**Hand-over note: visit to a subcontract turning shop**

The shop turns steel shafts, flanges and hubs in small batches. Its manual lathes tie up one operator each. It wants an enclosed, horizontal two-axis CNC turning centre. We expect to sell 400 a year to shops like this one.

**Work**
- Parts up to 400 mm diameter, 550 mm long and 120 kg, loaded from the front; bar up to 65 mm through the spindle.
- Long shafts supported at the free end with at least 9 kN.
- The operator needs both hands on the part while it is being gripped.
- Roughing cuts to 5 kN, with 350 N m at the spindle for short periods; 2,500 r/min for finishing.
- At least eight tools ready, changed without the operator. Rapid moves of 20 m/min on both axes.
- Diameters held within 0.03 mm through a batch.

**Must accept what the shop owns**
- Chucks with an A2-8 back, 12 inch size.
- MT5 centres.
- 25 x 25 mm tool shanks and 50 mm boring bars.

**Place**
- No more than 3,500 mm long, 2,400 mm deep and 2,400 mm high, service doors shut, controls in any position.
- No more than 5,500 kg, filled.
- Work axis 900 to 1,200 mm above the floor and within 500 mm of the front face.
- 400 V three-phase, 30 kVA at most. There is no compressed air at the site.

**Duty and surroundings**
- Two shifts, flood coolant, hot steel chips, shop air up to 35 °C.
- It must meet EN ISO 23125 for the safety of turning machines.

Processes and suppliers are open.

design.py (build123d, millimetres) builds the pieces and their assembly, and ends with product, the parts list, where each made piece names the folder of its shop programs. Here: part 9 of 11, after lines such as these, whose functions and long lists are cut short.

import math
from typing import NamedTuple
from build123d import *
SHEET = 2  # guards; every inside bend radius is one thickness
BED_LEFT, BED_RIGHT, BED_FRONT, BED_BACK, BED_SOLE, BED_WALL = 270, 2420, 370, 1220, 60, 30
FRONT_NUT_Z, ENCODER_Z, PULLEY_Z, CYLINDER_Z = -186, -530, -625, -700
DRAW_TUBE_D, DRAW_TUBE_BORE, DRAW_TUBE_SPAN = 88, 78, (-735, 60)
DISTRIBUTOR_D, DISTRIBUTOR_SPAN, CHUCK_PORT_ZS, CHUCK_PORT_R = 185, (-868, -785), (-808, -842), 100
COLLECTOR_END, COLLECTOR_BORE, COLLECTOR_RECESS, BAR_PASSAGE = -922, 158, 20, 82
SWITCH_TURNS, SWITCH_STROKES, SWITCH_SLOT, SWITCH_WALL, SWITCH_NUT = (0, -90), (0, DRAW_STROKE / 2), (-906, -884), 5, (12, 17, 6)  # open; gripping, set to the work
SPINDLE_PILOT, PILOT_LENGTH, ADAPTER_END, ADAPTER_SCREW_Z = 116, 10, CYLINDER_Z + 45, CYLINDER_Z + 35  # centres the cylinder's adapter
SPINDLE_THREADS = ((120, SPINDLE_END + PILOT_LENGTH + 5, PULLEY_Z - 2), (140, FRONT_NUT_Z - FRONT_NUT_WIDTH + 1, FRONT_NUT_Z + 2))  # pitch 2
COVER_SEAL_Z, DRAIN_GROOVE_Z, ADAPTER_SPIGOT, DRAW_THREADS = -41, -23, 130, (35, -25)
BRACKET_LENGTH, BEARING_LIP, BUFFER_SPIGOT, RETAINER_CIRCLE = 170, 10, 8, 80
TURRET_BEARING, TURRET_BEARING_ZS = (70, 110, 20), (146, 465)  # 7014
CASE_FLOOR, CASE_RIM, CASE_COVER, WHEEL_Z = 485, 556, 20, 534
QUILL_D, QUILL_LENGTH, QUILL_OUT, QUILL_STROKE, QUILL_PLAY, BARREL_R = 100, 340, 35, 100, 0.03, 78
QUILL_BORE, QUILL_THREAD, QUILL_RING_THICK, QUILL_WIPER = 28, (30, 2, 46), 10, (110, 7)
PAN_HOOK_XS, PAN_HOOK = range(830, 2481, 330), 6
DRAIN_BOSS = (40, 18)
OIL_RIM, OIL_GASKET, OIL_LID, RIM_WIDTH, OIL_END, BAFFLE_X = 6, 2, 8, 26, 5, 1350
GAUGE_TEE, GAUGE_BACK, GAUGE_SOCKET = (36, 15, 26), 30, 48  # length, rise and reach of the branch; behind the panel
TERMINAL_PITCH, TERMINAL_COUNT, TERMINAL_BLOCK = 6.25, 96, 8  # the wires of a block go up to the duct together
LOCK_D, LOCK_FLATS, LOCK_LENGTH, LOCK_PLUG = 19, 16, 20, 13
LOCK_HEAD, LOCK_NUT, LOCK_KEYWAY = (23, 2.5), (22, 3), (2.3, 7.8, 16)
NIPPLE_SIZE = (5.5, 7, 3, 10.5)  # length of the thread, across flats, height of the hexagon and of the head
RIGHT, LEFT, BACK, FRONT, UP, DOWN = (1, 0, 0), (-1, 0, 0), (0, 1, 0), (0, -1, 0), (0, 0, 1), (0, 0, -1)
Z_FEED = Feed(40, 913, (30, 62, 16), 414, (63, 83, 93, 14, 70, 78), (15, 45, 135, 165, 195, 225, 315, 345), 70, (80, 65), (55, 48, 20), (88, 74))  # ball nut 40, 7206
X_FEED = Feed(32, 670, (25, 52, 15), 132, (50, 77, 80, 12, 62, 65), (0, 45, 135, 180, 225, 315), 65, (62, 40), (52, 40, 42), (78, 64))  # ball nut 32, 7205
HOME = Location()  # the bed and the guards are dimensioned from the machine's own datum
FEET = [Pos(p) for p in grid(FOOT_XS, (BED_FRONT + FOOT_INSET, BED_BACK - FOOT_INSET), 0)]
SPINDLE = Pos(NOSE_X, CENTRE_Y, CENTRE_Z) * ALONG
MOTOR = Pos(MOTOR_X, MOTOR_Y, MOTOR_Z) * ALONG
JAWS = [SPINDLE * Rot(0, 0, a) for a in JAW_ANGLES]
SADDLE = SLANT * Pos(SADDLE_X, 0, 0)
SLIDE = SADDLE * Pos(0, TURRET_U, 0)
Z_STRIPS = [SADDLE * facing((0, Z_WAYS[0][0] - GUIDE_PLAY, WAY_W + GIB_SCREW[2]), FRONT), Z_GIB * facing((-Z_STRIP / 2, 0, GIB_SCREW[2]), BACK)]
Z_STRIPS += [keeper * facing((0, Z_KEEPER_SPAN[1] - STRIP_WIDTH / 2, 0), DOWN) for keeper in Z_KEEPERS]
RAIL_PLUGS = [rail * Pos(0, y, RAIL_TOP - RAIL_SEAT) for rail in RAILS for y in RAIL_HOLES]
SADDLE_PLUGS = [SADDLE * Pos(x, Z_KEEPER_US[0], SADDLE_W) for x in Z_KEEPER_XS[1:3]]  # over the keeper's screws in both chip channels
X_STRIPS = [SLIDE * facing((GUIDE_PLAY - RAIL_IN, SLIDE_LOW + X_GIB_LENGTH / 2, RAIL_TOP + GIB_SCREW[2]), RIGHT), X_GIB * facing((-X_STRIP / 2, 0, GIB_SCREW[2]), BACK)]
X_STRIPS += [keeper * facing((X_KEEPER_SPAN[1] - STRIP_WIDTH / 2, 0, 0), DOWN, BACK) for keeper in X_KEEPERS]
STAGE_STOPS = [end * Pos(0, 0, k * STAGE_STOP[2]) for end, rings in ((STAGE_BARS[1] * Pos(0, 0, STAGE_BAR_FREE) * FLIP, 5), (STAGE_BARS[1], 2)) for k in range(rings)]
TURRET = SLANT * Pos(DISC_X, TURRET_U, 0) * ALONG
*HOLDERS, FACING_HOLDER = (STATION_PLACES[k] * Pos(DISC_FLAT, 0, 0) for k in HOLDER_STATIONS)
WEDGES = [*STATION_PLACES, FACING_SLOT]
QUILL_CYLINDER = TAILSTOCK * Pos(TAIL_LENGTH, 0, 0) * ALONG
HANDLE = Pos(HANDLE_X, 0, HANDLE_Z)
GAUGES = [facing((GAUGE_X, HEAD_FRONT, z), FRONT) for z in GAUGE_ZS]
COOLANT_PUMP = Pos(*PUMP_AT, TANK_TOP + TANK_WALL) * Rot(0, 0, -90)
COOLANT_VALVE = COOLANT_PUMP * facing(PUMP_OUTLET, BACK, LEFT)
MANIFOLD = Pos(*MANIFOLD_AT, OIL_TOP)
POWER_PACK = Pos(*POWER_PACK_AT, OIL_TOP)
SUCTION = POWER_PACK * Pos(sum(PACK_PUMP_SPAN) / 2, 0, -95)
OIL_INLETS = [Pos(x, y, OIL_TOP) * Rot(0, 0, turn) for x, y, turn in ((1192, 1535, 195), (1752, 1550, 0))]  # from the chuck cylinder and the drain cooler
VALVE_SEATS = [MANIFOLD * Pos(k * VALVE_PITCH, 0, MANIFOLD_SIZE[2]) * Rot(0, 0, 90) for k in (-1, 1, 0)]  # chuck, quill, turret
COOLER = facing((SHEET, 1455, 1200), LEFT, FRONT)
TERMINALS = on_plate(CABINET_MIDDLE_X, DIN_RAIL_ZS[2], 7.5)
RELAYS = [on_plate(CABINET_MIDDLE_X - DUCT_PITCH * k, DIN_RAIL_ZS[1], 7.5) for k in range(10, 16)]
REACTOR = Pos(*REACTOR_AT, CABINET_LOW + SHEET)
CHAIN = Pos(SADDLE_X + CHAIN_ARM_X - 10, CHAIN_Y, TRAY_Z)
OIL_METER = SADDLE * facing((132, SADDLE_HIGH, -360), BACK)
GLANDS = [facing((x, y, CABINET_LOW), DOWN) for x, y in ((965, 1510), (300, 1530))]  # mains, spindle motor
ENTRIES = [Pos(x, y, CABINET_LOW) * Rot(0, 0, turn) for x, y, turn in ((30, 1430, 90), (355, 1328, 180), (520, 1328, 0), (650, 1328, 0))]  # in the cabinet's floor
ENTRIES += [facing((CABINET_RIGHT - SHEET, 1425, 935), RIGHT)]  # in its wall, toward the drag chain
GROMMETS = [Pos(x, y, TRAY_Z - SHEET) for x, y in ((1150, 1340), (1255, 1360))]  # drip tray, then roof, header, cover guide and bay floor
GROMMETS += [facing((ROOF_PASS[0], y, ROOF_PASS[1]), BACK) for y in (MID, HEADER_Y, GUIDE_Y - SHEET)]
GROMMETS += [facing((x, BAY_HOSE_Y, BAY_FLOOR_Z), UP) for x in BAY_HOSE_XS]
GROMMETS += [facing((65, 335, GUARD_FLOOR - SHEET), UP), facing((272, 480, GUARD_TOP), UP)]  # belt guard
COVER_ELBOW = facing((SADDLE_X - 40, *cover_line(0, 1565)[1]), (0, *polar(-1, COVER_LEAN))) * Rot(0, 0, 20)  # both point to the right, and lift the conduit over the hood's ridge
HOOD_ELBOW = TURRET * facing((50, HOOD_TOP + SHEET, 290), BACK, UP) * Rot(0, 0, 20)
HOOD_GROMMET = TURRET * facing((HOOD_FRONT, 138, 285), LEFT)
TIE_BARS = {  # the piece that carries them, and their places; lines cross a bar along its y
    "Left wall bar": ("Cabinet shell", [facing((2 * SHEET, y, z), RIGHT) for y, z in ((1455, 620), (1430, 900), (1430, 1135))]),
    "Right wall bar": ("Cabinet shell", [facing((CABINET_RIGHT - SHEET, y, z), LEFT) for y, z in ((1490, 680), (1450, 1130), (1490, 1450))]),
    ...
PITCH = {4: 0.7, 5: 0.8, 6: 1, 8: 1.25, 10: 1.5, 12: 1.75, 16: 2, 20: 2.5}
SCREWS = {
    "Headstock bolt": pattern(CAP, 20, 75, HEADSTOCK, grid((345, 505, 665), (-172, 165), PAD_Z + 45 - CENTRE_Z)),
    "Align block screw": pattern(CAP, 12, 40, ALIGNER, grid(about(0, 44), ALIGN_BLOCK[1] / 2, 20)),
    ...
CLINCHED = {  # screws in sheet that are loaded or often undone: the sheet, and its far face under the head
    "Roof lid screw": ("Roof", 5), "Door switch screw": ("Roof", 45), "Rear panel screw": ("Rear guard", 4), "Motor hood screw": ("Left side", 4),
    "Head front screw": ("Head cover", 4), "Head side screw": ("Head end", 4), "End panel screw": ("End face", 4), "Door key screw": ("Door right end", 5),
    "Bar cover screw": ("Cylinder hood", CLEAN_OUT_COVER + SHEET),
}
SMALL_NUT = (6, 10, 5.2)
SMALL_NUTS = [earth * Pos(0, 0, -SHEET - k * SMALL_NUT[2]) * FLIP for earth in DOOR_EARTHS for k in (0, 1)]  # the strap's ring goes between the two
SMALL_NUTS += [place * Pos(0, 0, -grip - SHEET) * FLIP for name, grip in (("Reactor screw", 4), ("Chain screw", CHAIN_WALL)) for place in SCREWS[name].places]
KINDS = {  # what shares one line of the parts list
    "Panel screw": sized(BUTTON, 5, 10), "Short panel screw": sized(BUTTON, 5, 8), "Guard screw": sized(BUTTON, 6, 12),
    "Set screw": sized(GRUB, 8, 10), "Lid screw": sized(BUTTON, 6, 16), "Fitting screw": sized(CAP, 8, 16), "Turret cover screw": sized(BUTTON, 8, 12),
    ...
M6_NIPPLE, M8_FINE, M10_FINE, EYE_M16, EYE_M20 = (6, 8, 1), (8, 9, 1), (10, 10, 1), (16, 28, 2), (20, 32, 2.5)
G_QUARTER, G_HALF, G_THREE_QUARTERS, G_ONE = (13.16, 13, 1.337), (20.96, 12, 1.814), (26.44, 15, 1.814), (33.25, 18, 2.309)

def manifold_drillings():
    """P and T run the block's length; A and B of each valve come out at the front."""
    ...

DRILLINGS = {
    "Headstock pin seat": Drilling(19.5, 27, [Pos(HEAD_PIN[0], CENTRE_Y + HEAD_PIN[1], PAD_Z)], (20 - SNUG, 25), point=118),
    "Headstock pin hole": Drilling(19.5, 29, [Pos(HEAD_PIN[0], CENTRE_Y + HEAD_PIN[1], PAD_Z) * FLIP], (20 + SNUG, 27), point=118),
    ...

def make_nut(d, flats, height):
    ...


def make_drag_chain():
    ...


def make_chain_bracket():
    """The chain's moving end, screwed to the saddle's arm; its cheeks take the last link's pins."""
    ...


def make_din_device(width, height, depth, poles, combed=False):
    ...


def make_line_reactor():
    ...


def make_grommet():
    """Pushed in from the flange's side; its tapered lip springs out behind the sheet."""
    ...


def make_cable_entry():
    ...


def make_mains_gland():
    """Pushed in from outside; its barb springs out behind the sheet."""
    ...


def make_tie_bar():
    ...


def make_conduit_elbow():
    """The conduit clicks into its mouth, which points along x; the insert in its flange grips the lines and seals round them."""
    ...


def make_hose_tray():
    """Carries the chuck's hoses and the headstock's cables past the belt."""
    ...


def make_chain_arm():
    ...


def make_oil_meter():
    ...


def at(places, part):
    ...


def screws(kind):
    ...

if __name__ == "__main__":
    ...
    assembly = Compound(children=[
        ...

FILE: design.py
        *at(RELAYS, make_din_device(22.5, 80, 75, 3)),  # Relay
        REACTOR * make_line_reactor(),  # Line reactor-1
        TERMINALS * make_din_device(TERMINAL_PITCH * TERMINAL_COUNT, 50, 45, TERMINAL_COUNT),  # Terminal row-1
        HOME * make_chain_arm(),  # Chain arm-1
        HOME * make_hose_tray(),  # Hose tray-1
        CHAIN * make_drag_chain(),  # Drag chain-1
        CHAIN * make_chain_bracket(),  # Chain bracket-1
        *at(SMALL_NUTS, make_nut(*SMALL_NUT)),  # Small nut
        OIL_METER * make_oil_meter(),  # Oil meter-1
        *at([*GROMMETS, HOOD_GROMMET], make_grommet()),  # Grommet
        *at(GLANDS, make_mains_gland()),  # Mains gland
        *at(ENTRIES, make_cable_entry()),  # Cable entry
        *at([place for _, places in TIE_BARS.values() for place in places], make_tie_bar()),  # Tie bar
        *at([COVER_ELBOW, HOOD_ELBOW], make_conduit_elbow()),  # Conduit elbow
        *screws("Headstock bolt"),  # Headstock bolt
        *screws("Motor bracket screw"),  # Motor bracket screw
        *screws("Setting screw"),  # Setting screw
        *screws("Flange screw"),  # Flange screw
        *screws("Device screw"),  # Device screw
        *screws("Cylinder screw"),  # Cylinder screw
        *screws("Set screw"),  # Set screw
        *screws("Chuck bolt"),  # Chuck bolt
        *screws("Heavy screw"),  # Heavy screw
        *screws("Fitting screw"),  # Fitting screw
        *screws("Long way screw"),  # Long way screw
        *screws("Long lid screw"),  # Long lid screw
        *screws("Way wiper screw"),  # Way wiper screw
        *screws("Retainer screw"),  # Retainer screw
        *screws("Clamping screw"),  # Clamping screw
        *screws("Tie screw"),  # Tie screw
        *screws("Screw cover screw"),  # Screw cover screw
        *screws("Guard screw"),  # Guard screw
        *screws("Short panel screw"),  # Short panel screw
        *screws("Turret hexagon bolt"),  # Turret hexagon bolt
        *screws("Turret bolt"),  # Turret bolt
        *screws("Holder screw"),  # Holder screw
        *screws("Bar screw"),  # Bar screw
        *screws("Turret cover screw"),  # Turret cover screw
        *screws("Tailstock clamp bolt"),  # Tailstock clamp bolt
        *screws("Panel screw"),  # Panel screw
        *screws("Long device screw"),  # Long device screw
        *screws("Lid screw"),  # Lid screw
        *screws("Valve stack screw"),  # Valve stack screw
        *screws("Quill valve screw"),  # Quill valve screw
    ])

    IRON, C45, ALLOY, CASE_STEEL = "cast iron GJL-300", "steel C45", "alloy steel 42CrMo4", "case-hardening steel 20MnCr5"
    NITRIDED = "nitriding steel 31CrMoV9"
    DC01, S235, STAINLESS = "steel DC01", "mild steel S235", "stainless steel 304"
    DARK, GREY, PALE, BLUE, CHARCOAL, CASTING = "#3a3b41 paint", "#626365 paint", "#e6e6e4 paint", "#8fb0dc paint", "#18181a paint", "#6b6e75 paint"
    GROUND, BLACKENED, BLACK, LINER_GREEN = "ground steel", "blackened steel", "black plastic", "#3f7f78 plastic"
    URETHANE = "#c8862a plastic"

    # Bought units of several pieces
    NN3028, NN3026 = "cylindrical roller bearing NN3028K, taper bore 1:12, 140 x 210 x 53, SP", "cylindrical roller bearing NN3026K, taper bore 1:12, 130 x 200 x 52, SP"
    B7028, B7014 = "angular contact bearing 7028, 140 x 210 x 33, 25 deg, P4", "angular contact bearing 7014, 70 x 110 x 20, 15 deg, P4"
    B7206, B7205 = "angular contact bearing 7206, 30 x 62 x 16, 40 deg", "angular contact bearing 7205, 25 x 52 x 15, 40 deg"
    SPINDLE_MOTOR = "AC spindle motor 15/18.5 kW, 400 V, 750 to 6000 rpm, flange 260, with fan and encoder"
    ROTARY_CYLINDER = "hollow rotary hydraulic cylinder, bore 170, stroke 23, 55 kN, with check valves"
    CHUCK = "three-jaw wedge power chuck 304, A2-8, bore 91"
    Z_BALL_SCREW, X_BALL_SCREW = "ball screw and nut 40 x 10, ground, thread 922, 58 kN", "ball screw and nut 32 x 10, ground, thread 679, 48 kN"
    Z_SERVO, X_SERVO = "AC servo motor 130 flange, 3 kW, 2000 rpm, absolute encoder", "AC servo motor 130 flange, 1.8 kW, 2000 rpm, brake, absolute encoder"
    TURRET_SERVO = "AC servo motor 130 flange, 1.5 kW, 2000 rpm, absolute encoder"
    TAIL_CYLINDER, LIVE_CENTRE = "hydraulic cylinder 63/36 x 100, front flange, with pilot check valve", "live centre MT5, 60 degrees, with draw-off thread M70 x 2"
    MACHINE_LAMP, SIGNAL_TOWER = "tubular LED work lamp 40 x 370 on end feet, 12 W, 24 V, IP67", "LED signal tower 45, three colours, 24 V, on a pole"
    CAM_LOCK, HINGE = "quarter-turn lock 19 x 20 with a ramped cam 45 x 4, keyed alike", "weld-on hinge 16 x 80"
    PRESSURE_GAUGE, SIGHT_GLASS = "panel pressure gauge 63, 60 bar, back entry G1/4 female", "level gauge 106 mm centres, M10"
    CONTROL = "CNC control unit 10.4 inch, keys beside, 400 x 220, 24 V, 45 W"
    OPERATOR = "machine operator panel 400 x 230 with emergency stop, 24 V"
    FOOT_SWITCH, CASTOR = "foot switch with hood, 24 V", "plate castor 75 nylon, 150 kg"
    OIL_UNION, BALL_NOZZLE = "compression union M8 x 1 for 4 mm tube", "press-in coolant ball nozzle 12 x 10, bore 4"
    HOSE_UNION, NIPPLE = "hydraulic stud union G1/4 with seal, 400 bar", "grease nipple M6, DIN 71412 A, straight"
    TURNING_TOOL = "turning tool SCLC 25 x 25 with its carbide insert CCMT 12 04 08"
    PUMP_SET = "motor and variable vane pump with compensator, gauge and drain cooler, 1.5 kW, 400 V, 20 L/min at 40 bar"
    DRAG_CHAIN = "drag chain 25 x 103 inside, R 100, travel 1288, with end brackets and strain relief"

    def made(material, finish, **more):
        return {"material": material, "finish": finish, **more}

    def bought(name, finish, grams, **more):
        return {"bought": name, "finish": finish, "grams": grams, **more}

    def thread(male, d, pitch, start, end, place=HOME):
        return {"male": male, "d": d, "pitch": pitch, "from": list((place * Pos(0, 0, start)).position), "to": list((place * Pos(0, 0, end)).position)}

    def threads_for(name, frame, grip, pitches=3):
        """The tapped holes that a bought piece has for a screw pattern."""
        screw = SCREWS[name]
        ends = [[list((frame.inverse() * place * Pos(0, 0, -depth)).position) for depth in (grip, screw.length + pitches * PITCH[screw.d])] for place in screw.places]
        return [{"male": False, "d": screw.d, "pitch": PITCH[screw.d], "from": start, "to": end} for start, end in ends]

    def threads_of(frame, *names):
        """The threads at the mouths of drillings."""
        return [thread(False, hole.mouth[0], hole.mouth[2], 0, -hole.mouth[1], frame.inverse() * place) for hole in map(DRILLINGS.get, names) for place in hole.places]

    def stud(port):
        return [thread(True, port[0], port[2], 0, 2 - port[1])]

    def journal_threads(feed):
        pair = 2 * feed.bearing[2]
        return [thread(True, feed.bearing[0], 1.5, z - way, z + way * 16) for z, way in ((-BEARING_LIP - pair, -1), (feed.length + pair, 1))]

    RING_NUT = bought("precision lock nut M70 x 2", BLACKENED, 380, threads=[thread(False, 70, 2, 0, 18)])
    PULL_DOWEL = bought("hardened pull dowel 10 x 50 to ISO 8735", GROUND, 28)
    SET_SCREW = bought("set screw M8 x 10 with brass tip", BLACKENED, 3, threads=[thread(True, 8, PITCH[8], 0, -10)])
    HARD_DOWEL = bought("hardened dowel 12 x 30 to ISO 8734", GROUND, 26)
    GROMMET = bought("grommet for a 32 hole, bore 25", "black rubber", 4, material="rubber NBR")
    STRAIN_BAR = bought("steel strain relief bar for cable ties, 150 clear, to weld or screw on", DARK, 41, material=S235)
    CONDUIT_ELBOW = bought("flanged 90 degree elbow for conduit 36, with sealing insert and two M5 inserts, IP66", BLACK, 125, material="PA6", threads=threads_for("Hood elbow screw", HOOD_ELBOW, SHEET, 2))

    PARTS = {  # count, body, what it is
        # Bed
        "Bed": (1, "frame", made(IRON, CASTING, threads=[thread(False, 30, 2, BED_SOLE, BED_SOLE + 50, foot) for foot in FEET])),
        "Levelling foot": (8, "frame", bought("levelling screw M30 x 2 with iron pad 100, 30 kN", BLACKENED, 2300, threads=[thread(True, 30, 2, 32, 145)])),
        "Foot nut": (8, "frame", bought("thin hexagon nut M30 x 2", BLACKENED, 130, threads=[thread(False, 30, 2, 0, 15)])),
        # Headstock
        "Headstock": (1, "frame", made(IRON, CASTING)),
        "Headstock pin": (1, "frame", bought("hardened dowel pin ISO 8734 20 x 50", GROUND, 120)),
        "Align block": (1, "frame", made(C45, BLACKENED)),
        "Spindle": (1, "spindle", made(CASE_STEEL, GROUND, threads=[*[thread(True, d, 2, *span) for d, *span in SPINDLE_THREADS], *threads_of(SPINDLE, "Nose hole")])),
        "Drive button": (1, "spindle", made(C45, BLACKENED)),
        "Front cover": (1, "frame", made(C45, "steel")),
        "Front cover seal": (1, "frame", {"bought": "ORING 204x3.5"}),
        "Rear cover": (1, "frame", made(C45, BLACKENED)),
        "Front roller outer ring": (1, "frame", bought(NN3028, GROUND, 2300)),
        "Front roller inner ring": (1, "spindle", bought(NN3028, GROUND, 3700)),
        "Thrust outer ring": (2, "frame", bought(B7028, GROUND, 1500)),
        "Thrust inner ring": (2, "spindle", bought(B7028, GROUND, 1900)),
        "Rear roller outer ring": (1, "frame", bought(NN3026, GROUND, 2100)),
        "Rear roller inner ring": (1, "spindle", bought(NN3026, GROUND, 3400)),
        "Outer spacer": (1, "frame", made(C45, GROUND)),
        "Inner spacer": (2, "spindle", made(C45, GROUND)),
        "Front spacer": (1, "spindle", made(C45, GROUND)),
        "Rear spacer": (1, "spindle", made(C45, GROUND)),
        "Seal sleeve": (1, "spindle", made(C45, GROUND)),
        "Front lock nut": (1, "spindle", bought("precision lock nut M140 x 2", BLACKENED, 2100, threads=[thread(False, 140, 2, 0, 28)])),
        "Rear lock nut": (1, "spindle", bought("precision lock nut M120 x 2", BLACKENED, 1500, threads=[thread(False, 120, 2, 0, 26)])),
        "Encoder ring": (1, "spindle", bought("magnetic encoder ring 130 x 180, 512 periods", "steel", 1800)),
        "Encoder head": (1, "frame", bought("spindle encoder sensor head 5 V on its foot", BLACK, 90)),
        "Pulley key": (1, "spindle", bought("parallel key DIN 6885 A 20 x 12 x 80", "steel", 140)),
        "Spindle pulley": (1, "spindle", made(C45, BLACKENED)),
        "Belt": (1, "frame", bought("banded V-belt 6 x SPA 1782", "black rubber", 1500, material="rubber CR")),
        "Motor plate": (1, "frame", made(S235, CASTING)),
        "Tension block": (2, "frame", made(C45, BLACKENED)),
        "Spindle motor case": (1, "frame", bought(SPINDLE_MOTOR, "black paint", 85000)),
        "Spindle motor rotor": (1, "spindle motor", bought(SPINDLE_MOTOR, "steel", 33000, threads=threads_for("Pulley screw", MOTOR, 10))),
        "Motor pulley": (1, "spindle motor", made(C45, BLACKENED)),
        "Pulley washer": (1, "spindle motor", made(C45, BLACKENED)),
        # Chuck and its cylinder
        "Cylinder adapter": (1, "spindle", made(C45, BLACKENED, threads=[thread(False, 120, 2, SPINDLE_THREADS[0][1], ADAPTER_END)])),
        "Chuck cylinder": (1, "spindle", bought(ROTARY_CYLINDER, "steel", 14000, threads=threads_for("Cylinder screw", SPINDLE, 20))),
        "Chuck piston": (1, "draw tube", bought(ROTARY_CYLINDER, GROUND, 6000, threads=[thread(False, DRAW_TUBE_D, 2, DRAW_TUBE_SPAN[0], CYLINDER_Z - 5)])),
        "Oil distributor": (1, "frame", bought(ROTARY_CYLINDER, "aluminium", 3500, threads=[
            *threads_for("Stay head screw", SPINDLE, 4), *threads_for("Collector screw", SPINDLE, DISTRIBUTOR_SPAN[0] - COLLECTOR_END - COLLECTOR_RECESS), *threads_of(SPINDLE, "Chuck port", "Leak oil port")])),
        "Coolant collector": (1, "frame", bought("coolant collector for a hollow chuck cylinder, passage 82, with two switch slots", "aluminium", 1200, threads=threads_of(SPINDLE, "Collector drain"))),
        "Chuck switch": (2, "frame", bought("inductive proximity sensor M12 x 1, 4 mm, PNP 24 V", "stainless steel", 30, threads=[thread(True, 12, 1, 0, -23)])),
        "Switch nut": (2, "frame", bought("sensor nut M12 x 1", "stainless steel", 6, threads=[thread(False, SWITCH_NUT[0], 1, 0, SWITCH_NUT[2])])),
        "Banjo union": (2, "frame", bought("hydraulic banjo union G1/4 with hollow bolt and seals, 250 bar", "zinc steel", 105, threads=stud(G_QUARTER))),
        "Drain elbow": (3, "frame", bought("elbow G1/2 with a tail for 13 mm hose", "zinc steel", 120, threads=stud(G_HALF))),
        "Leak oil elbow": (2, "frame", bought("elbow G1 with a tail for 25 mm hose", "brass", 340, threads=stud(G_ONE))),
        "Front belt guard": (1, "frame", made(DC01, DARK)),
        "Rear belt guard": (1, "frame", made(DC01, DARK)),
        "Belt guard lug": (4, "frame", made(S235, DARK)),
        "Cylinder stay": (1, "frame", made(S235, DARK)),
        "Draw tube": (1, "draw tube", made(C45, "steel", threads=[thread(True, DRAW_TUBE_D, 2, end, end + run) for end, run in zip(DRAW_TUBE_SPAN, DRAW_THREADS)])),
        "Chuck body": (1, "spindle", bought(CHUCK, "steel", 46000)),
        "Chuck plunger": (1, "draw tube", bought(CHUCK, "steel", 4200, threads=[thread(False, DRAW_TUBE_D, 2, 42, DRAW_TUBE_SPAN[1])])),
        "Master jaw": (3, "jaw", bought(CHUCK, "steel", 1300)),
        "Jaw nut": (3, "jaw", bought("T-nut 21 for a 12 inch power chuck, two M16 at 30", BLACKENED, 230, threads=threads_for("Jaw screw", JAWS[0], 31)[:2])),
        "Top jaw": (3, "jaw", bought("soft top jaw for a 12 inch power chuck, serration 1.5 x 60", BLACKENED, 2200)),
        # Saddle and Z drive
        "Saddle": (1, "saddle", made(IRON, CASTING, threads=threads_of(SADDLE, "Z way oil port", "Z nut oil port"))),
        "Z liner": (2, "saddle", made("PTFE slideway liner", LINER_GREEN)),
        "Z keeper": (2, "saddle", made(C45, GROUND)),
        "Z gib": (1, "saddle", made("cast iron", GROUND)),
        "Z strip": (4, "saddle", made("PTFE slideway liner", LINER_GREEN)),
        "Z wiper": (4, "saddle", bought("way wiper 25 x 90, NBR lip on a steel back", BLACKENED, 45)),
        "Z ball screw": (1, "z screw", bought(Z_BALL_SCREW, GROUND, 9700, threads=journal_threads(Z_FEED))),
        "Z ball nut": (1, "saddle", bought(Z_BALL_SCREW, "steel", 1340)),
        "Z keeper shim": (8, "saddle", made(STAINLESS, "stainless steel")),
        "Z buffer": (2, "frame", made("rubber PU", URETHANE)),
        "Z gib shim": (1, "saddle", bought("pack of 18 shim rings DIN 988 6 x 12 x 1", "steel", 12)),
        "Z motor bracket": (1, "frame", made(IRON, CASTING)),
        "Z bracket dowel": (2, "frame", {"bought": "ISO2338 8x32"}),
        "Z oil union": (6, "saddle", bought(OIL_UNION, "brass", 9, threads=stud(M8_FINE))),
        "Z retainer": (1, "frame", made(C45, BLACKENED)),
        "Z cap": (1, "frame", made(C45, BLACKENED)),
        "Z bearing outer ring": (4, "frame", bought(B7206, GROUND, 90)),
        "Z bearing inner ring": (4, "z screw", bought(B7206, GROUND, 110)),
        "Z lock nut": (2, "z screw", bought("precision lock nut M30 x 1.5", BLACKENED, 78, threads=[thread(False, 30, 1.5, 0, 12)])),
        "Z coupling": (1, "z screw", bought("bellows coupling 60 N m with clamp hubs, bores 24 and 25", "aluminium", 560)),
        "Z motor case": (1, "frame", bought(Z_SERVO, "black paint", 8500)),
        "Z motor shaft": (1, "z screw", bought(Z_SERVO, "steel", 3000)),
        "Z cover": (1, "saddle", made(STAINLESS, "stainless steel")),
        "Gib lid": (1, "saddle", made(STAINLESS, "stainless steel")),
        "Cover stage": (1, "cover stage", made(STAINLESS, "stainless steel")),
        "Stage rib": (1, "cover stage", made(STAINLESS, "stainless steel")),
        "Stage bar": (2, "frame", bought("hardened linear shaft 20 h6 x 570, one end tapped M8", GROUND, 1400, threads=[thread(False, 8, 1.25, 0, 20)])),
        "Stage bush": (2, "cover stage", bought("sealed linear ball bush LMH20L with oval flange, 20 x 32 x 80", "steel", 260)),
        "Stage stop": (len(STAGE_STOPS), "frame", bought("polyurethane spring ring 20 x 30 x 22", URETHANE, 10, material="rubber PU")),
        "Stage buffer": (1, "cover stage", bought("polyurethane bumper 25 x 25 on a steel sleeve, bore 8", URETHANE, 22)),
        "Stage link": (1, "saddle", made(STAINLESS, "stainless steel")),
        "Stage wiper": (1, "saddle", bought("lip wiper profile 10 x 6.4, NBR, by the metre", "black rubber", 50, material="rubber NBR")),
        "Cover pad": (5, "saddle", made("PTFE slideway liner", LINER_GREEN)),
        "Cover bearer": (1, "frame", made(S235, DARK)),
        "Slide strip": (3, "frame", made("acetal (POM)", BLACK)),
        "Way guard": (1, "frame", made(STAINLESS, "stainless steel")),
        "Left apron": (1, "frame", made(STAINLESS, "stainless steel")),
        "Middle apron": (1, "frame", made(STAINLESS, "stainless steel")),
        "Right apron": (1, "frame", made(STAINLESS, "stainless steel")),
        "Apron wiper": (2, "frame", made("rubber NBR", "black rubber")),
        # Cross slide and X drive
        "X rail": (2, "saddle", made(ALLOY, GROUND)),
        **{name: (len(places), "saddle", bought("rail hole cap 20", BLACK, 2, material="acetal (POM)")) for name, places in (("Rail plug", RAIL_PLUGS), ("Saddle plug", SADDLE_PLUGS))},
        "Screw cover": (1, "saddle", made(STAINLESS, "stainless steel")),

        "Cover strip": (2, "saddle", made(STAINLESS, "stainless steel")),
        "X cap": (1, "saddle", made(C45, BLACKENED)),
        "Cross slide": (1, "cross slide", made(IRON, CASTING, threads=threads_of(SLIDE, "X way oil port", "X nut oil port"))),
        "X liner": (2, "cross slide", made("PTFE slideway liner", LINER_GREEN)),
        "X keeper": (2, "cross slide", made(C45, GROUND)),
        "X gib": (1, "cross slide", made("cast iron", GROUND)),
        "X strip": (4, "cross slide", made("PTFE slideway liner", LINER_GREEN)),
        "X wiper": (1, "cross slide", made("rubber NBR", "black rubber")),
        "X wiper plate": (1, "cross slide", made(STAINLESS, "stainless steel")),
        "Slide cover": (1, "cross slide", made(STAINLESS, "stainless steel")),
        "X ball screw": (1, "x screw", bought(X_BALL_SCREW, GROUND, 4700, threads=journal_threads(X_FEED))),
        "X ball nut": (1, "cross slide", bought(X_BALL_SCREW, "steel", 830)),
        "X keeper shim": (8, "cross slide", made(STAINLESS, "stainless steel")),
        "X buffer": (2, "saddle", made("rubber PU", URETHANE)),
        "X gib shim": (1, "cross slide", bought("pack of 18 shim rings DIN 988 6 x 12 x 1", "steel", 12)),
        "X motor bracket": (1, "saddle", made(IRON, CASTING)),
        "X bracket dowel": (2, "saddle", {"bought": "ISO2338 8x32"}),
        "X oil union": (5, "cross slide", bought(OIL_UNION, "brass", 9, threads=stud(M8_FINE))),
        "X retainer": (1, "saddle", made(C45, BLACKENED)),
        "X bearing outer ring": (4, "saddle", bought(B7205, GROUND, 60)),
        "X bearing inner ring": (4, "x screw", bought(B7205, GROUND, 70)),
        "X lock nut": (2, "x screw", bought("precision lock nut M25 x 1.5", BLACKENED, 60, threads=[thread(False, 25, 1.5, 0, 12)])),
        "X coupling": (1, "x screw", bought("bellows coupling 60 N m with clamp hubs, bores 24 and 20", "aluminium", 560)),
        "X motor case": (1, "saddle", bought(X_SERVO, "black paint", 8500)),
        "X motor shaft": (1, "x screw", bought(X_SERVO, "steel", 3000)),
        # Turret
        "Turret housing": (1, "cross slide", made(IRON, "#2f3a45 paint", threads=threads_of(TURRET, "Clamp port", "Clamp sensor", "Coolant port"))),
        "Turret washer": (6, "cross slide", {"bought": "ISO7089 M16"}),
        "Gear cover": (1, "cross slide", made(S235, "#2f3a45 paint")),
        "Fixed ring": (1, "cross slide", made(NITRIDED, BLACKENED)),
        "Piston gland": (1, "cross slide", made(C45, GROUND)),
        "Clamp piston": (1, "turret clamp", made(NITRIDED, GROUND)),
        "Piston pin": (2, "cross slide", HARD_DOWEL),
        "Outer piston seal": (1, "turret clamp", {"bought": "ORING 218x3.5"}),
        "Inner piston seal": (1, "turret clamp", {"bought": "ORING 181x3.5"}),
        "Outer gland seal": (1, "cross slide", {"bought": "ORING 226x3.5"}),
        "Inner gland seal": (1, "cross slide", {"bought": "ORING 204x3.5"}),
        "Coupling seal": (1, "cross slide", {"bought": "ORING 129x3.5"}),
        "Gear cover dowel": (2, "cross slide", {"bought": "ISO2338 8x32"}),
        "Turret nipple": (1, "cross slide", bought(NIPPLE, "zinc steel", 3, threads=[thread(True, *M6_NIPPLE[::2], 0, -NIPPLE_SIZE[0])])),
        "Clamp union": (2, "cross slide", bought("hydraulic stud union M10 x 1 for DN4 hose, 250 bar", "zinc steel", 22, threads=stud(M10_FINE))),
        "Clamp sensor": (2, "cross slide", bought("high-pressure inductive sensor M8 x 1, 500 bar, PNP 24 V", "stainless steel", 25, threads=[thread(True, 8, 1, 0, -14)])),
        "Coolant union": (1, "cross slide", bought("stud union G1/4 for 12 mm hose", "brass", 38, threads=stud(G_QUARTER))),
        "Coolant bush": (1, "cross slide", made("bronze CuSn12", "bronze")),
        "Coolant bush seal": (1, "cross slide", {"bought": "ORING 9.5x1.5"}),
        "Coolant spring": (1, "cross slide", made(STAINLESS, "stainless steel")),
        "Turret side cover": (1, "cross slide", made(DC01, "#23282e paint")),
        "Turret hood": (1, "cross slide", made(DC01, DARK)),
        "Turret hood end": (2, "cross slide", made(DC01, DARK)),
        "Hood lug": (2, "cross slide", made(S235, DARK)),
        "Hood sleeve": (1, "cross slide", bought("steel spacer sleeve 17 x 30 x 75", BLACKENED, 280)),
        "Disc dowel": (2, "turret", HARD_DOWEL),
        "Ring dowel": (2, "cross slide", HARD_DOWEL),
        "Turret dowel": (2, "cross slide", PULL_DOWEL),
        "Turning ring": (1, "turret", made(NITRIDED, GROUND)),
        "Thrust washer": (1, "cross slide", made("bronze CuSn12", "bronze")),
        "Turret spacer": (1, "turret", made(C45, GROUND)),
        "Turret shaft": (1, "turret", made(ALLOY, GROUND, threads=[thread(True, TURRET_BEARING[0], 2, CASE_FLOOR + 25, 530)])),
        "Turret bearing outer ring": (2, "cross slide", bought(B7014, GROUND, 270)),
        "Turret bearing inner ring": (2, "turret", bought(B7014, GROUND, 330)),
        "Index key": (1, "turret", bought("parallel key DIN 6885 B 20 x 12 x 22", "steel", 41)),
        "Index gear": (1, "turret", made(CASE_STEEL, "steel")),
        "Turret lock nut": (1, "turret", RING_NUT),
        "Lay bush": (2, "cross slide", bought("sintered bronze bush 20 x 26 x 15", "bronze", 22, material="sintered bronze")),
        "Layshaft": (1, "layshaft", made(CASE_STEEL, "steel")),
        "Lay key": (1, "layshaft", bought("parallel key DIN 6885 A 8 x 7 x 18", "steel", 7)),
        "Lay wheel": (1, "layshaft", made(CASE_STEEL, "steel")),
        "Motor pinion": (1, "turret motor", made(CASE_STEEL, "steel")),
        "Turret motor case": (1, "cross slide", bought(TURRET_SERVO, "black paint", 4500)),
        "Turret motor shaft": (1, "turret motor", bought(TURRET_SERVO, "steel", 2000)),
        "Turret disc": (1, "turret", made(ALLOY, BLACKENED)),
        "Turret cap": (1, "turret", made(C45, BLACKENED)),
        "Tool wedge": (len(WEDGES), "turret", made(ALLOY, BLACKENED)),
        "Boring holder": (len(HOLDERS), "turret", made(ALLOY, BLACKENED)),
        "Facing holder": (1, "turret", made(ALLOY, BLACKENED)),
        "Holder dowel": (6, "turret", bought("hollow dowel 12 x 7 x 16, hardened", GROUND, 9)),
        "Holder pin": (6, "turret", {"bought": "ISO2338 8x32"}),
        "Disc nozzle": (4, "turret", bought(f"{BALL_NOZZLE}, with bendable copper tube 6 x 80", "copper", 14, material="acetal (POM)")),
        "Coolant nozzle": (6, "turret", bought(BALL_NOZZLE, "brass", 3, material="acetal (POM)")),
        "Turning tool": (4, "turret", bought(TURNING_TOOL, BLACKENED, 610)),
        "Tool insert": (4, "turret", bought(TURNING_TOOL, "gold", 7, material="tungsten carbide")),
        # Tailstock
        "Tailstock base": (1, "tailstock", made(IRON, CASTING)),
        "Tailstock clamp": (1, "tailstock", made(C45, BLACKENED)),
        "Tow block": (1, "tailstock", made(C45, BLACKENED)),
        "Tow pin": (1, "tow pin", made(C45, BLACKENED)),
        "Tow knob": (1, "tow pin", bought("knurled thumb screw DIN 464 M8 x 25", BLACKENED, 60, threads=[thread(True, 8, PITCH[8], 0, -25)])),
        "Tailstock body": (1, "tailstock", made(IRON, CASTING)),
        "Tailstock wiper": (4, "tailstock", bought("way wiper 25, mitred round three faces of a 70 x 35 way, NBR lip between steel backs", BLACKENED, 150)),
        "Tailstock stop": (2, "frame", bought("steel spacer sleeve 13 x 25 x 90", BLACKENED, 250)),
        "Tailstock dowel": (2, "tailstock", PULL_DOWEL),
        "Tailstock washer": (2, "tailstock", {"bought": "ISO7089 M20"}),
        "Way nipple": (2, "tailstock", bought(NIPPLE, "zinc steel", 3, threads=[thread(True, *M6_NIPPLE[::2], 0, -NIPPLE_SIZE[0])])),
        "Quill nipple": (1, "tailstock", bought(NIPPLE, "zinc steel", 3, threads=[thread(True, *M6_NIPPLE[::2], 0, -NIPPLE_SIZE[0])])),
        "Tailstock lid": (1, "tailstock", made(DC01, CASTING)),
        "Quill ring": (1, "tailstock", made(C45, BLACKENED)),
        "Quill": (1, "quill", made(NITRIDED, GROUND, threads=[thread(False, *QUILL_THREAD[:2], QUILL_LENGTH - QUILL_THREAD[2], QUILL_LENGTH)])),
        "Quill key": (1, "tailstock", made(C45, BLACKENED)),
        "Quill wiper": (1, "tailstock", bought("press-in rod wiper 100 x 110 x 7/10", "black rubber", 25, material="rubber NBR")),
        "Quill union": (2, "tailstock", bought(HOSE_UNION, "zinc steel", 36, threads=stud(G_QUARTER))),
        "Quill cylinder": (1, "tailstock", bought(TAIL_CYLINDER, "black paint", 5500, threads=threads_of(QUILL_CYLINDER, "Quill port"))),
        "Quill rod": (1, "quill", bought(TAIL_CYLINDER, "chrome", 2000, threads=[thread(True, 30, 2, -65, -25)])),
        "Centre body": (1, "quill", bought(LIVE_CENTRE, GROUND, 2800, threads=[thread(True, 70, 2, -26, -6)])),
        "Centre nut": (1, "quill", RING_NUT),
        "Centre point": (1, "centre", bought(LIVE_CENTRE, GROUND, 650)),
        # Walls of the work zone
        "Bulkhead": (1, "frame", made(DC01, "#b9babd paint")),
        "Bulkhead lip": (1, "frame", made(DC01, "#b9babd paint")),
        "Wiper frame": (1, "frame", made(DC01, PALE)),
        "Wiper flange": (1, "frame", made(DC01, PALE)),
        "Cover wiper": (1, "frame", bought("lip wiper profile 20 x 6.4, NBR, by the metre", "black rubber", 95, material="rubber NBR")),
        "Cover guide": (1, "frame", made(DC01, DARK)),
        "End wall": (1, "frame", made(DC01, DARK)),
        "Bay floor": (1, "frame", made(DC01, DARK)),
        "Outrigger": (1, "frame", made(S235, DARK)),
        "Lamp body": (1, "frame", bought(MACHINE_LAMP, "aluminium", 320)),
        "Lamp tube": (1, "frame", bought(MACHINE_LAMP, "clear", 270, material="glass")),
        "Lamp hood": (1, "frame", made(STAINLESS, "stainless steel")),
        # Skirts, sides and roof
        "Upper skirt": (1, "frame", made(DC01, DARK)),
        "Lower skirt": (1, "frame", made(DC01, DARK)),
        "Skirt stay": (3, "frame", made(S235, DARK)),
        "Left side": (1, "frame", made(DC01, DARK)),
        "Right side": (1, "frame", made(DC01, DARK)),
        "Motor hood": (1, "frame", made(DC01, DARK)),
        "Roof": (1, "frame", made(DC01, DARK)),
        "Roof lid": (1, "frame", made(DC01, DARK)),
        "Roof duct": (1, "frame", made(DC01, DARK)),
        **{f"{name} nut": (len(SCREWS[name].places), SCREWS[name].body, {"bought": "CLINCH M5"}) for name in CLINCHED},
        "Header": (1, "frame", made(DC01, DARK)),
        "Rear corner": (1, "frame", made(DC01, DARK)),
        "Rear guard": (1, "frame", made(DC01, DARK)),
        "Rear panel": (1, "frame", made(DC01, DARK)),
        "Drip tray": (1, "frame", made(DC01, DARK)),
        "Motor hood lid": (2, "frame", made(DC01, DARK)),
        "Hatch": (1, "hatch", made(DC01, DARK)),
        "Hatch lug": (2, "frame", made(S235, DARK)),
        "Hatch keeper": (1, "frame", made(S235, DARK)),
        "Hatch lock": (1, "hatch", bought(CAM_LOCK, "chrome", 20.8, material="zinc die-cast", threads=[thread(True, LOCK_D, 1, 0, -LOCK_LENGTH)])),
        "Hatch cam": (1, "hatch cam", bought(CAM_LOCK, "zinc steel", 36, material="zinc die-cast")),
        "Hatch lock nut": (1, "hatch", bought(CAM_LOCK, "zinc steel", 3.2, material="zinc steel", threads=[thread(False, LOCK_D, 1, -SHEET, -SHEET - LOCK_NUT[1])])),
        "Recessed grip": (3, "frame", bought("recessed press-in grip 232 x 48", "#3a3a3c plastic", 45, material="ABS")),
        "Tower pole": (1, "frame", bought(SIGNAL_TOWER, "aluminium", 150)),
        "Tower base": (1, "frame", bought(SIGNAL_TOWER, "#55565a plastic", 95)),
        "Tower lens": (1, "frame", bought(SIGNAL_TOWER, "#e6e6ee plastic", 180)),
        # Head and end covers
        "Head cover": (1, "frame", made(DC01, PALE)),
        "Head end": (1, "frame", made(DC01, PALE)),
        "Head front panel": (1, "frame", made(DC01, PALE)),
        "Head side panel": (1, "frame", made(DC01, PALE)),
        "Cylinder hood": (1, "frame", made(DC01, PALE)),
        "Bar cover": (1, "frame", made(S235, DARK)),
        "End cover": (1, "frame", made(DC01, PALE)),
        "End face": (1, "frame", made(DC01, PALE)),
        "End panel": (1, "frame", made(DC01, PALE)),
        "Gauge case": (2, "frame", bought(PRESSURE_GAUGE, "black paint", 150, threads=[threads_of(GAUGES[0], "Gauge port")[0], *threads_for("Gauge screw", GAUGES[0], 4)[:2]])),
        "Gauge dial": (2, "frame", bought(PRESSURE_GAUGE, "white paint", 8)),
        "Gauge clamp": (2, "frame", bought(PRESSURE_GAUGE, "zinc steel", 70)),
        "Gauge union": (2, "frame", bought(HOSE_UNION, "zinc steel", 36, threads=stud(G_QUARTER))),
        "Blanking plug": (1, "frame", bought("snap-in hole plug 63", BLACK, 12, material="LDPE")),
        # Door
        "Door skin": (1, "door", made(DC01, GREY)),
        "Door lip": (1, "door", made(DC01, GREY)),
        "Sill keeper": (1, "frame", made(S235, DARK)),
        "Door left end": (1, "door", made(DC01, GREY)),
        "Door right end": (1, "door", made(DC01, GREY)),
        "Window frame": (1, "door", made(S235, GREY)),
        "Window gasket": (1, "door", made("rubber NBR", "black rubber")),
        "Window pane": (1, "door", bought("safety pane 384 x 471 x 15, 3 of tempered glass laminated with 12 of polycarbonate", "clear", 3960, material="glass")),
        "Glazing strip": (1, "door", bought("EPDM glazing profile, angle 12 x 17 x 2, 1.65 m", "black rubber", 110, material="rubber EPDM")),
        "Window retainer": (1, "door", made(DC01, GREY)),
        "Door handle": (1, "door", bought("bow handle 300, M8", "black paint", 420, material="aluminium", threads=threads_for("Handle screw", HANDLE, SHEET))),
        "Roller hanger": (4, "door", made(S235, GREY)),
        "Door roller": (4, "door", bought("double-flanged track roller 30 x 20 with sealed bearing, bore 8", "steel", 120)),
        "Door rail": (2, "frame", made(C45, BLACKENED)),
        "Door keeper": (1, "frame", made(DC01, DARK)),
        "Door stop": (1, "frame", made(S235, BLACKENED)),
        "Door key": (1, "door", bought("actuator tongue for a safety door switch", "stainless steel", 60)),
        "Door switch": (1, "frame", bought("guard locking switch 40 x 190 with end entry, holds 1300 N, 24 V", "red plastic", 500)),
        # Console and pendant
        "Console front": (1, "frame", made(DC01, BLUE)),
        "Console side": (1, "frame", made(DC01, BLUE)),
        "Console niche": (1, "frame", made(DC01, BLUE)),
        "Console ledge": (1, "frame", made(S235, BLUE)),
        "Console soffit": (1, "frame", made(S235, BLUE)),
        "Console fascia": (1, "frame", made(DC01, BLUE)),
        "Console top": (1, "frame", made(DC01, BLUE)),
        "Pendant shell": (1, "pendant", made(DC01, CHARCOAL)),
        "Pendant back": (1, "pendant", made(DC01, CHARCOAL)),
        "Pendant end": (2, "pendant", made(S235, CHARCOAL)),
        "Pendant pivot": (2, "pendant", made(C45, BLACKENED)),
        "Pivot washer": (1, "pendant", bought("nylon thrust washer 25 x 50 x 3", BLACK, 5, material="PA6")),
        "Pendant spring": (1, "pendant", bought("curved spring washer 25.4 x 46 x 0.8, free height 4.5", BLACKENED, 7, material="spring steel", flexible=True)),
        "Data port": (2, "pendant", bought("press-in data port with flap, 42 x 100", BLACK, 40, material="ABS")),
        "CNC unit": (1, "pendant", bought(CONTROL, "#7d7d7b plastic", 3800)),
        "Screen": (1, "pendant", bought(CONTROL, "#e4f0fa plastic", 100)),
        "CNC keys": (1, "pendant", bought(CONTROL, "#2a2a2a plastic", 90)),
        "Operator panel": (1, "pendant", bought(OPERATOR, "#50555b plastic", 1900)),
        "Machine keys": (1, "pendant", bought(OPERATOR, "white plastic", 120)),
        "Stop collar": (1, "pendant", bought(OPERATOR, "yellow plastic", 5)),
        "Emergency stop": (1, "pendant", bought(OPERATOR, "red plastic", 40)),
        "Green button": (3, "pendant", bought(OPERATOR, "#35a845 plastic", 12)),
        "Red button": (2, "pendant", bought(OPERATOR, "red plastic", 12)),
        "Blue button": (1, "pendant", bought(OPERATOR, "#2f6fc0 plastic", 12)),
        "Override knob": (3, "pendant", bought(OPERATOR, BLACK, 20)),
        "Key switch": (3, "pendant", bought(OPERATOR, "chrome", 25)),
        "Pedal hood": (2, "frame", bought(FOOT_SWITCH, "#f2b61c paint", 900)),
        "Pedal base": (2, "frame", bought(FOOT_SWITCH, "aluminium", 350)),
        "Pedal treadle": (2, "treadle", bought(FOOT_SWITCH, "#77787a paint", 250)),
        "Pedal spring": (2, "frame", bought(FOOT_SWITCH, "zinc steel", 5, material="spring steel")),
        # Chips, coolant and oil
        "Chip pan": (1, "frame", made(DC01, DARK)),
        "Chip pan end": (1, "frame", made(DC01, DARK)),
        "Pan hook": (len(PAN_HOOK_XS), "frame", made(S235, DARK)),
        "Chip drawer": (1, "chip drawer", made(DC01, DARK)),
        "Chip drawer end": (2, "chip drawer", made(DC01, DARK)),
        "Tank floor": (1, "frame", made(S235, DARK)),
        "Tank front": (1, "frame", made(S235, DARK)),
        "Tank side": (1, "frame", made(S235, DARK)),
        "Tank back": (1, "frame", made(S235, DARK)),
        "Tank lid": (1, "frame", made(S235, DARK)),
        "Hand hole cover": (1, "frame", made(S235, DARK)),
        "Tank screen": (1, "frame", made(DC01, DARK)),
        "Castor bracket": (4, "frame", made(S235, DARK)),
        "Jack bracket": (1, "frame", made(S235, DARK)),
        "Jack nut": (2, "frame", {"bought": "ISO4032 M12"}),
        "Castor fork": (4, "frame", bought(CASTOR, "zinc steel", 520)),
        "Castor wheel": (4, "frame", bought(CASTOR, BLACK, 180)),
        "Level gauge": (2, "frame", bought(SIGHT_GLASS, "#5a3230 plastic", 90)),
        "Level bolt": (4, "frame", bought(SIGHT_GLASS, "zinc steel", 25, threads=[thread(True, 10, 1.5, -14, 0)])),
        "Level nut": (4, "frame", {"bought": "ISO4035 M10"}),
        "Drain boss": (3, "frame", made(S235, DARK, threads=[thread(False, *G_THREE_QUARTERS[::2], 0, DRAIN_BOSS[1])])),
        "Drain plug": (3, "frame", bought("screw plug G3/4 with seal", BLACKENED, 110, threads=[thread(True, *G_THREE_QUARTERS[::2], 4, DRAIN_BOSS[1])])),
        "Coolant pump": (1, "frame", bought("coolant immersion pump 40 L/min at 1.5 bar, 200 deep, 400 W, 400 V", "black paint", 11000, threads=threads_of(COOLANT_PUMP, "Pump outlet"))),
        "Coolant valve": (1, "frame", bought("block ball valve G1/2, male and female, with lever, DN 13", BLACKENED, 420, threads=stud(G_HALF) + threads_of(COOLANT_VALVE, "Valve outlet"))),
        "Way oiler": (1, "frame", bought("lubrication pump with 3 L tank, 24 V, 25 W, 20 bar", "#d8cfa8 plastic", 3200)),
        "Oil tank": (1, "frame", made(S235, DARK)),
        "Oil tank end": (2, "frame", made(S235, DARK)),
        "Oil tank baffle": (1, "frame", made(S235, DARK)),
        "Oil tank rim": (1, "frame", made(S235, DARK)),
        "Oil tank gasket": (1, "frame", made("rubber NBR", "black rubber")),
        "Clean out ring": (1, "frame", made(S235, DARK)),
        "Clean out gasket": (1, "frame", made("rubber NBR", "black rubber")),
        "Clean out cover": (1, "frame", made(S235, DARK)),
        "Oil tank lid": (1, "frame", made(S235, DARK, threads=[thread(False, *size[::2], 0, -OIL_LID, inlet) for size, inlet in zip((G_ONE, G_HALF), OIL_INLETS)])),
        "Oil filler": (1, "frame", bought("filler breather G3/4 with strainer", BLACK, 70, material="PA6", threads=stud(G_THREE_QUARTERS))),
        "Power pack": (1, "frame", bought(PUMP_SET, "#4b5866 paint", 27900, threads=[
            thread(True, *G_THREE_QUARTERS[::2], 0, -G_THREE_QUARTERS[1], POWER_PACK.inverse() * SUCTION)])),
        "Suction strainer": (1, "frame", bought("suction strainer G3/4, 30 L/min, 125 um", "zinc steel", 220, threads=[thread(False, *G_THREE_QUARTERS[::2], 0, -G_THREE_QUARTERS[1] - 3)])),
        "Manifold": (1, "frame", made(C45, BLACKENED, threads=threads_of(MANIFOLD, *[name for name, hole in manifold_drillings().items() if hole.mouth]))),
        "Manifold union": (7, "frame", bought(HOSE_UNION, "zinc steel", 36, threads=stud(G_QUARTER))),
        "Manifold plug": (7, "frame", bought("socket screw plug G1/4 with seal, DIN 908", "zinc steel", 16, threads=stud(G_QUARTER))),
        "Pressure switch": (3, "frame", bought("pressure switch G1/4, 5 to 50 bar, 24 V", "zinc steel", 90, threads=stud(G_QUARTER))),
        "Gauge tee": (2, "frame", bought("adjustable run tee G1/4 male and female, branch for DN2 hose, 400 bar", "zinc steel", 110,
                                         threads=[*stud(G_QUARTER), thread(False, *G_QUARTER[::2], GAUGE_TEE[0], GAUGE_TEE[0] - G_QUARTER[1])])),
        "Return pipe": (1, "frame", bought("steel pipe nipple G1/4 x 200", "steel", 115, threads=[thread(True, *G_QUARTER[::2], 0, G_QUARTER[1])])),
        "Reducing valve": (2, "frame", bought("sandwich reducing valve NG6 with gauge port G1/4", BLACKENED, 1300, threads=threads_of(VALVE_SEATS[0], "Reduced port")[:1])),
        "Solenoid valve": (2, "frame", bought("directional valve NG6, 4/2 detent, 24 V dc, 60 L/min", "#34506e paint", 1970)),
        "Quill valve": (1, "frame", bought("directional valve NG6, 4/3 spring-centred, A and B to T, 24 V dc, 60 L/min", "#34506e paint", 1970)),
        "Throttle valve": (1, "frame", bought("sandwich twin throttle and check valve NG6, meter-in", BLACKENED, 1100)),
        # Cabinet
        "Cabinet shell": (1, "frame", made(DC01, DARK)),
        "Cabinet top": (1, "frame", made(DC01, DARK)),
        "Cabinet floor": (1, "frame", made(DC01, DARK)),
        "Cabinet mullion": (1, "frame", made(DC01, DARK)),
        "Cabinet door": (1, "cabinet door 1", made(DC01, DARK)),
        "Switch door": (1, "cabinet door 2", made(DC01, DARK)),
        "Door seal": (2, "cabinet door", bought("self-adhesive hollow EPDM seal 14 x 18, 3.4 m", "black rubber", 240, material="rubber EPDM")),
        "Earth nut": (4, "cabinet door", {"bought": "ISO4032 M6"}),
        "Hinge frame leaf": (4, "frame", bought(HINGE, DARK, 75, material=S235)),
        "Hinge door leaf": (4, "cabinet door", bought(HINGE, DARK, 50, material=S235)),
        "Cabinet lock": (4, "cabinet door", bought(CAM_LOCK, "chrome", 20.8, material="zinc die-cast", threads=[thread(True, LOCK_D, 1, 0, -LOCK_LENGTH)])),
        "Cabinet cam": (4, "cabinet cam", bought(CAM_LOCK, "zinc steel", 36, material="zinc die-cast")),
        "Cabinet lock nut": (4, "cabinet door", bought(CAM_LOCK, "zinc steel", 3.2, material="zinc steel", threads=[thread(False, LOCK_D, 1, -SHEET, -SHEET - LOCK_NUT[1])])),
        "Plate post": (4, "frame", made(S235, DARK)),
        "Mounting plate": (1, "frame", made("galvanised steel DX51D", "zinc steel")),
        "Spindle drive": (1, "frame", bought("spindle drive 15 kW, 400 V, 37 A", "#d9b520 plastic", 18000)),
        "Servo drive": (3, "frame", bought("servo drive 3 kW, 400 V, 11.9 A", "#d9b520 plastic", 4500)),
        "Cabinet cooler": (1, "frame", bought("cabinet cooling unit 500 W, 280 x 550 x 210, 230 V", PALE, 17000, threads=threads_for("Cooler screw", COOLER, SHEET, 2))),
        "Main breaker": (1, "frame", bought("moulded-case breaker and isolator 3-pole 63 A 25 kA, twin load terminals", BLACK, 660)),
        "Isolator handle": (1, "cabinet door 2", bought("door-coupling rotary handle 66 x 66, red on yellow, padlockable, IP65", "red plastic", 110, material="PA6")),
        "Earth bar": (1, "frame", bought("brass earth bar, five ways to 16 mm2", "brass", 170)),
        "DIN rail": (3, "frame", bought("DIN rail 35 x 7.5 x 800", "zinc steel", 280)),
        "Wire duct": (1, "frame", bought("slotted wire duct 40 x 80, 3.3 m in five lengths", "grey plastic", 1100, material="PVC")),
        "Duct cover": (1, "frame", bought("snap-on cover for wire duct 40, 3.3 m in five lengths", "grey plastic", 380, material="PVC")),
        "Comb busbar": (2, "frame", bought("comb busbar 3-pole 63 A, twelve pins at 18", "white plastic", 110)),
        "Circuit breaker": (3, "frame", bought("circuit breaker 3-pole 400 V 6 A for DIN rail", "white plastic", 350, material="PA6")),
        "Servo breaker": (3, "frame", bought("circuit breaker 3-pole 400 V 20 A for DIN rail", "white plastic", 360, material="PA6")),
        "Motor breaker": (2, "frame", bought("motor-protective breaker 3-pole 400 V, overload release 1 to 4 A, with trip contact, for DIN rail", "grey plastic", 420, material="PA6")),
        "Fuse module": (1, "frame", bought("electronic fuse 24 V, four channels of 1 to 6 A, for DIN rail", "grey plastic", 200, material="PA6")),
        "Contactor": (4, "frame", bought("contactor 3-pole 400 V 40 A, twin terminals, mirror contact, coil 24 V, for DIN rail", "#3c78b4 plastic", 550, material="PA6")),
        "Power supply": (1, "frame", bought("power supply 24 V 20 A for DIN rail", "aluminium", 1300, material="PA6")),
        "Safety relay": (1, "frame", bought("safety relay 24 V for stop button and door, four outputs and two contacts, for DIN rail", "yellow plastic", 300, material="PA6")),
        "IO module": (1, "frame", bought("input and output module 48/32, 24 V, for DIN rail", "grey plastic", 800, material="PA6")),
        "Relay": (6, "frame", bought("interface relay, coil 24 V, contact 6 A, for DIN rail", "#d9822b plastic", 90, material="PA6")),
        "Line reactor": (1, "frame", bought("three-phase line reactor 400 V, 50 A, 0.6 mH", "#8a5a34 paint", 9500)),
        "Reactor nut": (4, "frame", {"bought": "ISO4032 M6"}),
        "Terminal row": (1, "frame", bought("row of 96 terminals with earth blocks and bridges, for DIN rail", "grey plastic", 1000, material="PA6")),
        # Cable ways
        "Chain arm": (1, "saddle", made(DC01, DARK)),
        "Hose tray": (1, "frame", made(DC01, DARK)),
        "Drag chain": (1, "frame", bought(DRAG_CHAIN, BLACK, 1236, material="pa6 glass filled")),
        "Chain bracket": (1, "saddle", bought(DRAG_CHAIN, "aluminium", 190, material="aluminium", threads=threads_for("Chain end screw", CHAIN, 3))),
        "Chain nut": (2, "frame", {"bought": "ISO4032 M6"}),
        "Oil meter": (1, "saddle", bought("piston distributor for way oil, 11 outlets of 0.16 cm3", "brass", 340)),
        "Grommet": (len(GROMMETS), "frame", GROMMET),
        "Hood grommet": (1, "cross slide", GROMMET),
        "Mains gland": (2, "frame", bought("click-in cable gland for a 32 hole, 18 to 25, IP68", "grey plastic", 30, material="PA6")),
        "Cable entry": (len(ENTRIES), "frame", bought("press-in cable entry strip, four lines to 7.5 and two to 10, cut-out 112 x 24", "black rubber", 28, material="rubber NBR")),
        **{name: (len(places), {"Pendant back": "pendant", "Turret hood": "cross slide"}.get(piece, "frame"), STRAIN_BAR) for name, (piece, places) in TIE_BARS.items()},
        "Cover elbow": (1, "saddle", CONDUIT_ELBOW),
        "Hood elbow": (1, "cross slide", CONDUIT_ELBOW),
        **{name: (len(s.places), s.body, {"bought": f"{s.standard} M{s.d}x{s.length}"}) for name, s in SCREWS.items()},
        "Adapter screw": (3, "spindle", SET_SCREW),
        "Pinion screw": (1, "turret motor", SET_SCREW),
        "Quill valve screw": (4, "frame", bought("stacking bolt M5 x 130, 10.9, for NG6 sandwich valves", BLACKENED, 21, threads=[thread(True, 5, PITCH[5], -108, -130)])),
    }
    LIKE_BODIES = {"jaw": 3, "cabinet door": 2, "cabinet cam": 4, "treadle": 2}

    pieces, counts, numbered = {}, {}, {}
    for piece, (count, _, what) in PARTS.items():
        kind = next((kind for kind, names in KINDS.items() if piece in names), piece)
        pieces[kind], counts[kind] = what if "bought" in what else {"folder": kind.lower().replace(" ", "_"), **what}, counts.get(kind, 0) + count
        numbered[piece] = [f"{kind}-{k + 1}" for k in range(counts[kind] - count, counts[kind])]

    def copies(*names):
        """Every copy of the pieces named; the name of a copy or group stands for itself."""
        return [copy for name in names for copy in numbered.get(name, [name])]

    bodies = {}
    for piece, (count, body, _) in PARTS.items():
        for k, copy in enumerate(copies(piece)):
            bodies.setdefault(f"{body} {k * LIKE_BODIES[body] // count + 1}" if body in LIKE_BODIES else body, []).append(copy)

    def joined(how, base, *names):
        """Joins the copies named to the copies of base, shared out evenly."""
        bases = copies(base)
        return [[copy, bases[k * len(bases) // len(copies(name))], how] for name in names for k, copy in enumerate(copies(name))]

    def joint(name, kind, on, place, axis, span=None, moves=None, **more):
        return {"name": name, "type": kind, "on": on, "moves": moves or name, "at": list(place.position), "axis": list(axis), **({"range": list(span)} if span else {}), **more}

    def axis_of(place, local=UP):
        return [round(v, 9) for v in (place * Pos(local)).position - place.position]

    def first(*names):
        return [{"put": copies(*names)}]

    def put(way, travel, *names):
        """One step for each name; names in a tuple go in together."""
        return [{"put": copies(*name) if isinstance(name, tuple) else copies(name), "from": list(way), "travel": travel} for name in names]

    def led_in(name, *moves):
        return [{"put": copies(*name) if isinstance(name, tuple) else copies(name), "path": [[v * travel for v in way] for way, travel in moves]}]

    def fasten(*names, deep=2):
        steps = []
        for name in names:
            ways = {}
            for copy, place in zip(copies(name), SCREWS[name].places):
                ways.setdefault(tuple(round(v, 6) for v in axis_of(place)), []).append(copy)
            steps += [{"put": group, "from": list(way), "travel": SCREWS[name].length + deep} for way, group in ways.items()]
        return steps

    def plugged(name, places, travel=30):
        return [step for copy, place in zip(copies(name), places) for step in put(axis_of(place), travel, copy)]

    def clinched(*names):
        return [step for name in names for step in put(axis_of(SCREWS[name].places[0], DOWN), 10, f"{name} nut")]

    def barred(*names):
        return [step for name in names for step in put(axis_of(TIE_BARS[name][1][0]), 20, name)]

    def aside(name, *steps):
        return [{"group": name, "steps": [step for some in steps for step in some]}]

    def bearing(name, *numbers):
        return [(f"{name} outer ring-{k}", f"{name} inner ring-{k}") for k in numbers]

    def feed_steps(a, motor_end, far_end):
        return [
            *put(motor_end, 1100, (f"{a} ball screw", f"{a} ball nut")), *fasten(f"{a} nut screw"),
            *aside(f"{a.lower()} bracket", first(f"{a} motor bracket"), put(far_end, 20, f"{a} buffer-1")),
            *put(motor_end, 180, f"@{a.lower()} bracket"), *fasten(f"{a} bracket screw"), *put(motor_end, 40, f"{a} bracket dowel"),
            *put(motor_end, 180, *bearing(f"{a} bearing", 1, 2), f"{a} lock nut-1", f"{a} retainer"), *fasten(f"{a} retainer screw"),
            *put(far_end, 60, *bearing(f"{a} bearing", 3, 4), f"{a} lock nut-2"),
            *put(motor_end, 130, f"{a} coupling", (f"{a} motor case", f"{a} motor shaft")), *fasten(f"{a} motor screw"),
        ]

    def lined(piece, strip, number, places):
        shims = [tuple(copies(f"{piece[0]} keeper shim")[4 * number - 12:4 * number - 8])] if "keeper" in piece else []
        return aside(piece.lower(), first(piece), put(axis_of(places[number - 1], DOWN), 20, f"{strip}-{number}", *shims))

    def holder_steps(k):
        grubs = copies("Bar screw")[4 * k:4 * k + 4]
        return aside(f"holder {k + 1}", first(f"Boring holder-{k + 1}"), put(axis_of(HOLDERS[k], BACK), 40, tuple(grubs[:2])), put(axis_of(HOLDERS[k], FRONT), 40, tuple(grubs[2:])))

    def cabinet_door_steps(k, door, hinge_side):
        barrels, nuts, cams = (tuple(copies(name)[2 * k - 2:2 * k]) for name in ("Cabinet lock", "Cabinet lock nut", "Cabinet cam"))
        inside = (nuts, cams, *copies("Earth nut")[2 * k - 2:2 * k], f"Door seal-{k}")
        return aside(f"cabinet door {k}", first(door), put(BACK, 30, barrels), fasten(f"Door earth screw {k}"), put(FRONT, 30, *inside)) + led_in(f"@cabinet door {k}", (hinge_side, 15), (BACK, 60))

    order = [
        # Bed and slides
        first("Bed"), put(DOWN, 120, "Levelling foot"), *[led_in(tuple(copies("Foot nut")[k::2]), (UP, 55), (way, 100)) for k, way in enumerate((FRONT, BACK))],
        put(UP, 60, "Headstock pin", "Align block"), fasten("Align block screw"),
        *[lined(f"{axis} {piece}", f"{axis} strip", k + 2, places) for axis, places in (("Z", Z_STRIPS), ("X", X_STRIPS)) for k, piece in enumerate(("gib", "keeper-1", "keeper-2"))],
